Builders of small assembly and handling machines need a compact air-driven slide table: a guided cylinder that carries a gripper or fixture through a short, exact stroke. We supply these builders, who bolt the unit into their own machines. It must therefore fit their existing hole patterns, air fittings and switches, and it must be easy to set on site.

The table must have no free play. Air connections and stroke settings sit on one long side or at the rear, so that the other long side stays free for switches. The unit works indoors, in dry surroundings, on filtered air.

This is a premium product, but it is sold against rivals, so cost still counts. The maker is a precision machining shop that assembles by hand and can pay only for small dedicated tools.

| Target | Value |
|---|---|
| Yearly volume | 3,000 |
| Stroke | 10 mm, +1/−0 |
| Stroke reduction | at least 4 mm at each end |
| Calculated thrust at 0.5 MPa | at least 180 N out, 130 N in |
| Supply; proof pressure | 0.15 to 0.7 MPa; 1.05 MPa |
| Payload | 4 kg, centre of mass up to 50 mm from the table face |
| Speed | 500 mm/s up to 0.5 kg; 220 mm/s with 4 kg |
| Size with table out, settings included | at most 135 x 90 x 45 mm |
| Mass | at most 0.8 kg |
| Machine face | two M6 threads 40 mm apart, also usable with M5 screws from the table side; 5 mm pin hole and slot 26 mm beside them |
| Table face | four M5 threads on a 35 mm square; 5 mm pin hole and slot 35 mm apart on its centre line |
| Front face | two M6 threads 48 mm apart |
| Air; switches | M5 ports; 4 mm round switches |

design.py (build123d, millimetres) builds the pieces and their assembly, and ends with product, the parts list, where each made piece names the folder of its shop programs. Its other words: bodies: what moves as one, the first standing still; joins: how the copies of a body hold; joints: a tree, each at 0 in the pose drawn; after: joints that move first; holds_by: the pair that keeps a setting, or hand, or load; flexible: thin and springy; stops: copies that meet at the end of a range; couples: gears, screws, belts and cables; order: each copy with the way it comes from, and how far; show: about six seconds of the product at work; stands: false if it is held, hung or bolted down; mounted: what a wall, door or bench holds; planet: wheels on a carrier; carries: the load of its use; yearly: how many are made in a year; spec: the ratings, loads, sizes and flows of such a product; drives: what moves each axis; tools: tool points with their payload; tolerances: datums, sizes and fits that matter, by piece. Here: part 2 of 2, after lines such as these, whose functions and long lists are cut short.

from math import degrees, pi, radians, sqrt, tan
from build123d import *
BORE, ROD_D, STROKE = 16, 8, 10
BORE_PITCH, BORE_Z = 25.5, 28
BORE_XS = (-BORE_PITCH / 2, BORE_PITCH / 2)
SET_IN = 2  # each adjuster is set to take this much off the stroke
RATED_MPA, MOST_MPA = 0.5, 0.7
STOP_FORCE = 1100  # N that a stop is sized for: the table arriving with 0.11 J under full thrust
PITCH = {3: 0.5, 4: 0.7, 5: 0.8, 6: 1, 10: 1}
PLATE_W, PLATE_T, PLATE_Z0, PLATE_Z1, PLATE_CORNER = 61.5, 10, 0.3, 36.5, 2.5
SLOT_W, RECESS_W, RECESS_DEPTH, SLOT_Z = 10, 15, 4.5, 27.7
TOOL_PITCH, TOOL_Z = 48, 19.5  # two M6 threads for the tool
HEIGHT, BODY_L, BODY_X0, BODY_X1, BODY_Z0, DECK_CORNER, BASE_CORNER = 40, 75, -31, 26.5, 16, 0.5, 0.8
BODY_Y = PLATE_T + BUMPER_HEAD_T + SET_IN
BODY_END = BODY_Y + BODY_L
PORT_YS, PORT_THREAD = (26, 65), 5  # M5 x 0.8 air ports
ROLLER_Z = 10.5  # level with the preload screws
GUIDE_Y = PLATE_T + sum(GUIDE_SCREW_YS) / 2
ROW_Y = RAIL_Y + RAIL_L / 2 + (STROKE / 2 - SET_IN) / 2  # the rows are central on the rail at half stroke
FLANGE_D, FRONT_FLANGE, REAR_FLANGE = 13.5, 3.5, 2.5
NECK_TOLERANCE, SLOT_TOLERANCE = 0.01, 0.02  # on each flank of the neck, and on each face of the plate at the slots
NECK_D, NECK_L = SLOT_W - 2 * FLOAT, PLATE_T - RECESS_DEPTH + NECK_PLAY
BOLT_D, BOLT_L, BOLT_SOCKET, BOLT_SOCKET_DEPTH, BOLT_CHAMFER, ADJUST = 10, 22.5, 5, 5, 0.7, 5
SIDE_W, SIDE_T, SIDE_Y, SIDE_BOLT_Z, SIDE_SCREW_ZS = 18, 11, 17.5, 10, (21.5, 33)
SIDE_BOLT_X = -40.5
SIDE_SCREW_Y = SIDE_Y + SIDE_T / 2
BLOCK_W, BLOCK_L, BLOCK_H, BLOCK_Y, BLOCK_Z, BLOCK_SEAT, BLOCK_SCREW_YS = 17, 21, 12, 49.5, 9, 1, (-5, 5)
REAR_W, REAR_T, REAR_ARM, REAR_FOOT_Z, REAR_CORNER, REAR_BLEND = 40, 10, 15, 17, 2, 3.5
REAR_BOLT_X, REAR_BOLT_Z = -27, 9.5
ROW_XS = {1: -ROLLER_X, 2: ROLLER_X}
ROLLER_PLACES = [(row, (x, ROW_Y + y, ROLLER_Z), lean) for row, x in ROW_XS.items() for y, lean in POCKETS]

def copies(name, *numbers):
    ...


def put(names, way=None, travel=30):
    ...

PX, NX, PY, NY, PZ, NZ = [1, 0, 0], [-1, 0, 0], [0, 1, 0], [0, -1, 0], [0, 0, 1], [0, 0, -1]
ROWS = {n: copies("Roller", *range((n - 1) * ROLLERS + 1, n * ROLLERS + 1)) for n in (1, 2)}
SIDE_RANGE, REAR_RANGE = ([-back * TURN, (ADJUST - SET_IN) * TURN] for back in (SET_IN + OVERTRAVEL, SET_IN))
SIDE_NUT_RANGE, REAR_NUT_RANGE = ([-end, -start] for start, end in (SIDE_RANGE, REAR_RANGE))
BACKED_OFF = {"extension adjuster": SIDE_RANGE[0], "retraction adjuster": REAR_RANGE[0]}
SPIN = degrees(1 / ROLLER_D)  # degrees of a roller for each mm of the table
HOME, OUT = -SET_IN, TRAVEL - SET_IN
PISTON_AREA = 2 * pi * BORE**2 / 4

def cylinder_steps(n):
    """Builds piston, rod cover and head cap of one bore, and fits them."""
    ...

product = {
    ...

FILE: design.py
    "joints": [
        {"name": "slide", "type": "slide", "on": "body", "moves": "table", "at": [0, GUIDE_Y, ROLLER_Z], "axis": NY, "range": [HOME, OUT], "after": BACKED_OFF},
        *[{"name": f"rollers {n}", "type": "slide", "on": "body", "moves": f"roller row {n}", "at": [x, ROW_Y, ROLLER_Z], "axis": NY, "range": [HOME / 2, OUT / 2]}
          for n, x in ROW_XS.items()],
        # The rollers bear on rail and guide; the spacer only parts them and carries no load, though they are hinged on it here
        *[{"name": f"spin {k}", "type": "hinge", "on": f"roller row {row}", "moves": f"roller {k}", "at": centre, "axis": [lean, 0, 1]}
          for k, (row, centre, lean) in enumerate(ROLLER_PLACES, 1)],
        # Adjusters and nuts can be screwed right off; their ranges are those of the 0 to 5 mm setting
        {"name": "extension adjuster", "type": "screw", "on": "body", "moves": "side bolt", "at": [SIDE_BOLT_X, SIDE_Y, SIDE_BOLT_Z], "axis": PY,
         "pitch": PITCH[BOLT_D], "range": SIDE_RANGE, "holds_by": ["Lock nut-1", "Side bracket-1"], "after": {"side lock": SIDE_NUT_RANGE[0]}},
        {"name": "retraction adjuster", "type": "screw", "on": "body", "moves": "rear bolt", "at": [REAR_BOLT_X, BODY_END, REAR_BOLT_Z], "axis": NY,
         "pitch": PITCH[BOLT_D], "range": REAR_RANGE, "holds_by": ["Lock nut-2", "Rear bracket-1"], "after": {"rear lock": REAR_NUT_RANGE[0], "slide": ADJUST - SET_IN}},
        {"name": "side lock", "type": "screw", "on": "side bolt", "moves": "side nut", "at": [SIDE_BOLT_X, SIDE_Y, SIDE_BOLT_Z], "axis": PY,
         "pitch": PITCH[BOLT_D], "range": SIDE_NUT_RANGE, "holds_by": ["Lock nut-1", "Side bracket-1"], "after": {"extension adjuster": SIDE_RANGE[0]}},
        {"name": "rear lock", "type": "screw", "on": "rear bolt", "moves": "rear nut", "at": [REAR_BOLT_X, BODY_END + REAR_T, REAR_BOLT_Z], "axis": NY,
         "pitch": PITCH[BOLT_D], "range": REAR_NUT_RANGE, "holds_by": ["Lock nut-2", "Rear bracket-1"], "after": {"retraction adjuster": REAR_RANGE[0]}},
    ],
    "stops": [  # with both adjusters backed off, their tips and the bumpers touch together
        {"joint": "slide", "at": OUT, "between": ["Stop block-1", "Adjuster tip-1"]},
        {"joint": "slide", "at": HOME, "between": ["Table-1", "Adjuster tip-2"]},
        {"joint": "slide", "at": OUT, "between": ["Rod bumper-1", "Rod cover-1"]},
        {"joint": "slide", "at": HOME, "between": ["End bumper-1", "Body-1"]},
    ],
    "couples": [
        *[{"follows": f"rollers {n}", "drive": "slide", "ratio": 0.5, "between": [ROWS[n][0], "Centre rail-1"], "friction": True, "planet": True} for n in ROWS],
        *[{"follows": f"spin {k}", "drive": "slide", "ratio": SPIN if row == 1 else -SPIN, "between": [f"Roller-{k}", f"Guide-{row}"], "friction": True, "planet": True}
          for k, (row, _, _) in enumerate(ROLLER_PLACES, 1)],
    ],
    # Supply: air at 0.15 to 0.7 MPa from the machine's 5/2 valve; the rear port extends, the front port retracts. Nothing is electric.
    # Both pistons drive; the ratings are for extending, and retracting gives three quarters of them
    # The stops are rated for 0.11 J, so the machine's throttles are set by the load: 500 mm/s up to 0.5 kg, 220 mm/s with 4 kg.
    "drives": [{"joint": "slide", "by": ["Body-1", "Piston-1"], "rated": round(PISTON_AREA * RATED_MPA), "peak": round(PISTON_AREA * MOST_MPA), "speed": 500, "brake": False}],
    "tools": [{"on": "End plate-1", "at": [0, 0, TOOL_Z], "payload_kg": 4}],
    "order": [
        put("Body-1"), *cylinder_steps(1), *cylinder_steps(2),
        # Each roller snaps into its pocket square to its own axis.
        *[{"group": f"row {n}", "steps": [put(f"Roller spacer-{n}"), put(ROWS[n][::2], [1, 0, -1], 10), put(ROWS[n][1::2], [1, 0, 1], 10)]} for n in ROWS],
        {"group": "rail", "steps": [put("Centre rail-1"), put("Roller stopper-1", NY), put(copies("Stopper screw", 1, 2), NY)]},
        # The rail is held between the guides while the rows are pushed in through the funnels, toward the front stopper.
        # The second guide's screws go in snug, and are tightened after the preload screws
        {"group": "guide", "steps": [
            put("Table-1"), put(copies("Guide", 1, 2), PZ), put(copies("Guide screw", 1, 2, 3, 4), PZ),
            put("@rail", PZ), put("@row 1", PY, 80), put("@row 2", PY, 80),
            put("Roller stopper-2", PY), put(copies("Stopper screw", 3, 4), PY), put(copies("Preload screw", 1, 2), PX)]},
        put("@guide", NZ), put(copies("Rail screw", 1, 2), PZ, 40),
        {"group": "end plate", "steps": [put("End plate-1"), put("End bumper-1", PY), put(copies("Floating bushing", 1, 2), PZ)]},
        put("@end plate", NY), put(copies("End plate screw", 1, 2), NY), put(copies("Bushing screw", 1, 2), NY),
        put("Stop block-1", NX), put(copies("Block screw", 1, 2), NX), put("Side bracket-1", NX), put(copies("Side screw", 1, 2), NX),
        put("Rear bracket-1", PY), put(copies("Rear screw", 1, 2), PY),
        {"group": "side adjuster", "steps": [put("Adjuster bolt-1"), put("Adjuster tip-1", PY)]}, put("@side adjuster", NY, 40), put("Lock nut-1", NY),
        {"group": "rear adjuster", "steps": [put("Adjuster bolt-2"), put("Adjuster tip-2", NY)]}, put("@rear adjuster", PY), put("Lock nut-2", PY),
        put("Label-1", PX),
    ],
    "show": [
        *[{"move": {"slide": end}, "seconds": 0.6} for end in (STROKE - 2 * SET_IN, 0)],
        {"move": {"side lock": -60, "rear lock": -60}, "seconds": 0.3},
        {"move": BACKED_OFF, "seconds": 0.9},
        {"move": {"side lock": SIDE_NUT_RANGE[1], "rear lock": REAR_NUT_RANGE[1]}, "seconds": 0.7},
        *[{"move": {"slide": end}, "seconds": 0.6} for end in (OUT, HOME) * 3],
    ],
    "carries": [{"on": ["Table-1"], "newtons": 40}],
    "stands": False,
    "mounted": ["Body-1"],
    "tolerances": {  # every bushing floats in its slot, with under 0.1 of play along the rod
        "End plate": {"features": [{"at": [x, y, SLOT_Z - (SLOT_W + RECESS_W) / 4], "place": SLOT_TOLERANCE}
                                   for x, y in ((BORE_XS[0], RECESS_DEPTH), (BORE_XS[1], RECESS_DEPTH), (BORE_XS[0], PLATE_T))]},
        "Floating bushing": {"features": [{"at": [(NECK_D + FLANGE_D) / 4, 0, FRONT_FLANGE + z], "place": NECK_TOLERANCE} for z in (0, NECK_L)]},
    },
    "spec": {
        "grams": 650,
        "size": [111, 80, HEIGHT],
        "mates": [["Body-1", "M5"], ["Body-1", "M6"], ["Table-1", "M5"], ["Table-1", "holes 35"], ["End plate-1", "M6"]],
        "loads": [
            {"joint": "slide", "newtons": round(PISTON_AREA * MOST_MPA)}, {"in": "Body-1", "bar": 10.5},
            {"on": "Side bracket-1", "newtons": STOP_FORCE, "way": NY, "at": [SIDE_BOLT_X, SIDE_SCREW_Y, SIDE_BOLT_Z]},
            {"on": "Stop block-1", "newtons": STOP_FORCE, "way": PY, "at": [SIDE_BOLT_X, BLOCK_Y - BLOCK_L / 2, SIDE_BOLT_Z]},
            {"on": "Rear bracket-1", "newtons": STOP_FORCE, "way": PY, "at": [REAR_BOLT_X, BODY_END, REAR_BOLT_Z]},
        ],
        "flows": [{"of": "air", "bar": 10 * MOST_MPA, "in": [BODY_X0 + 1, BODY_Y + y, BORE_Z], "out": [BORE_XS[1] + 6, BODY_Y + y, BORE_Z], "bore": 2} for y in PORT_YS],
    },
}
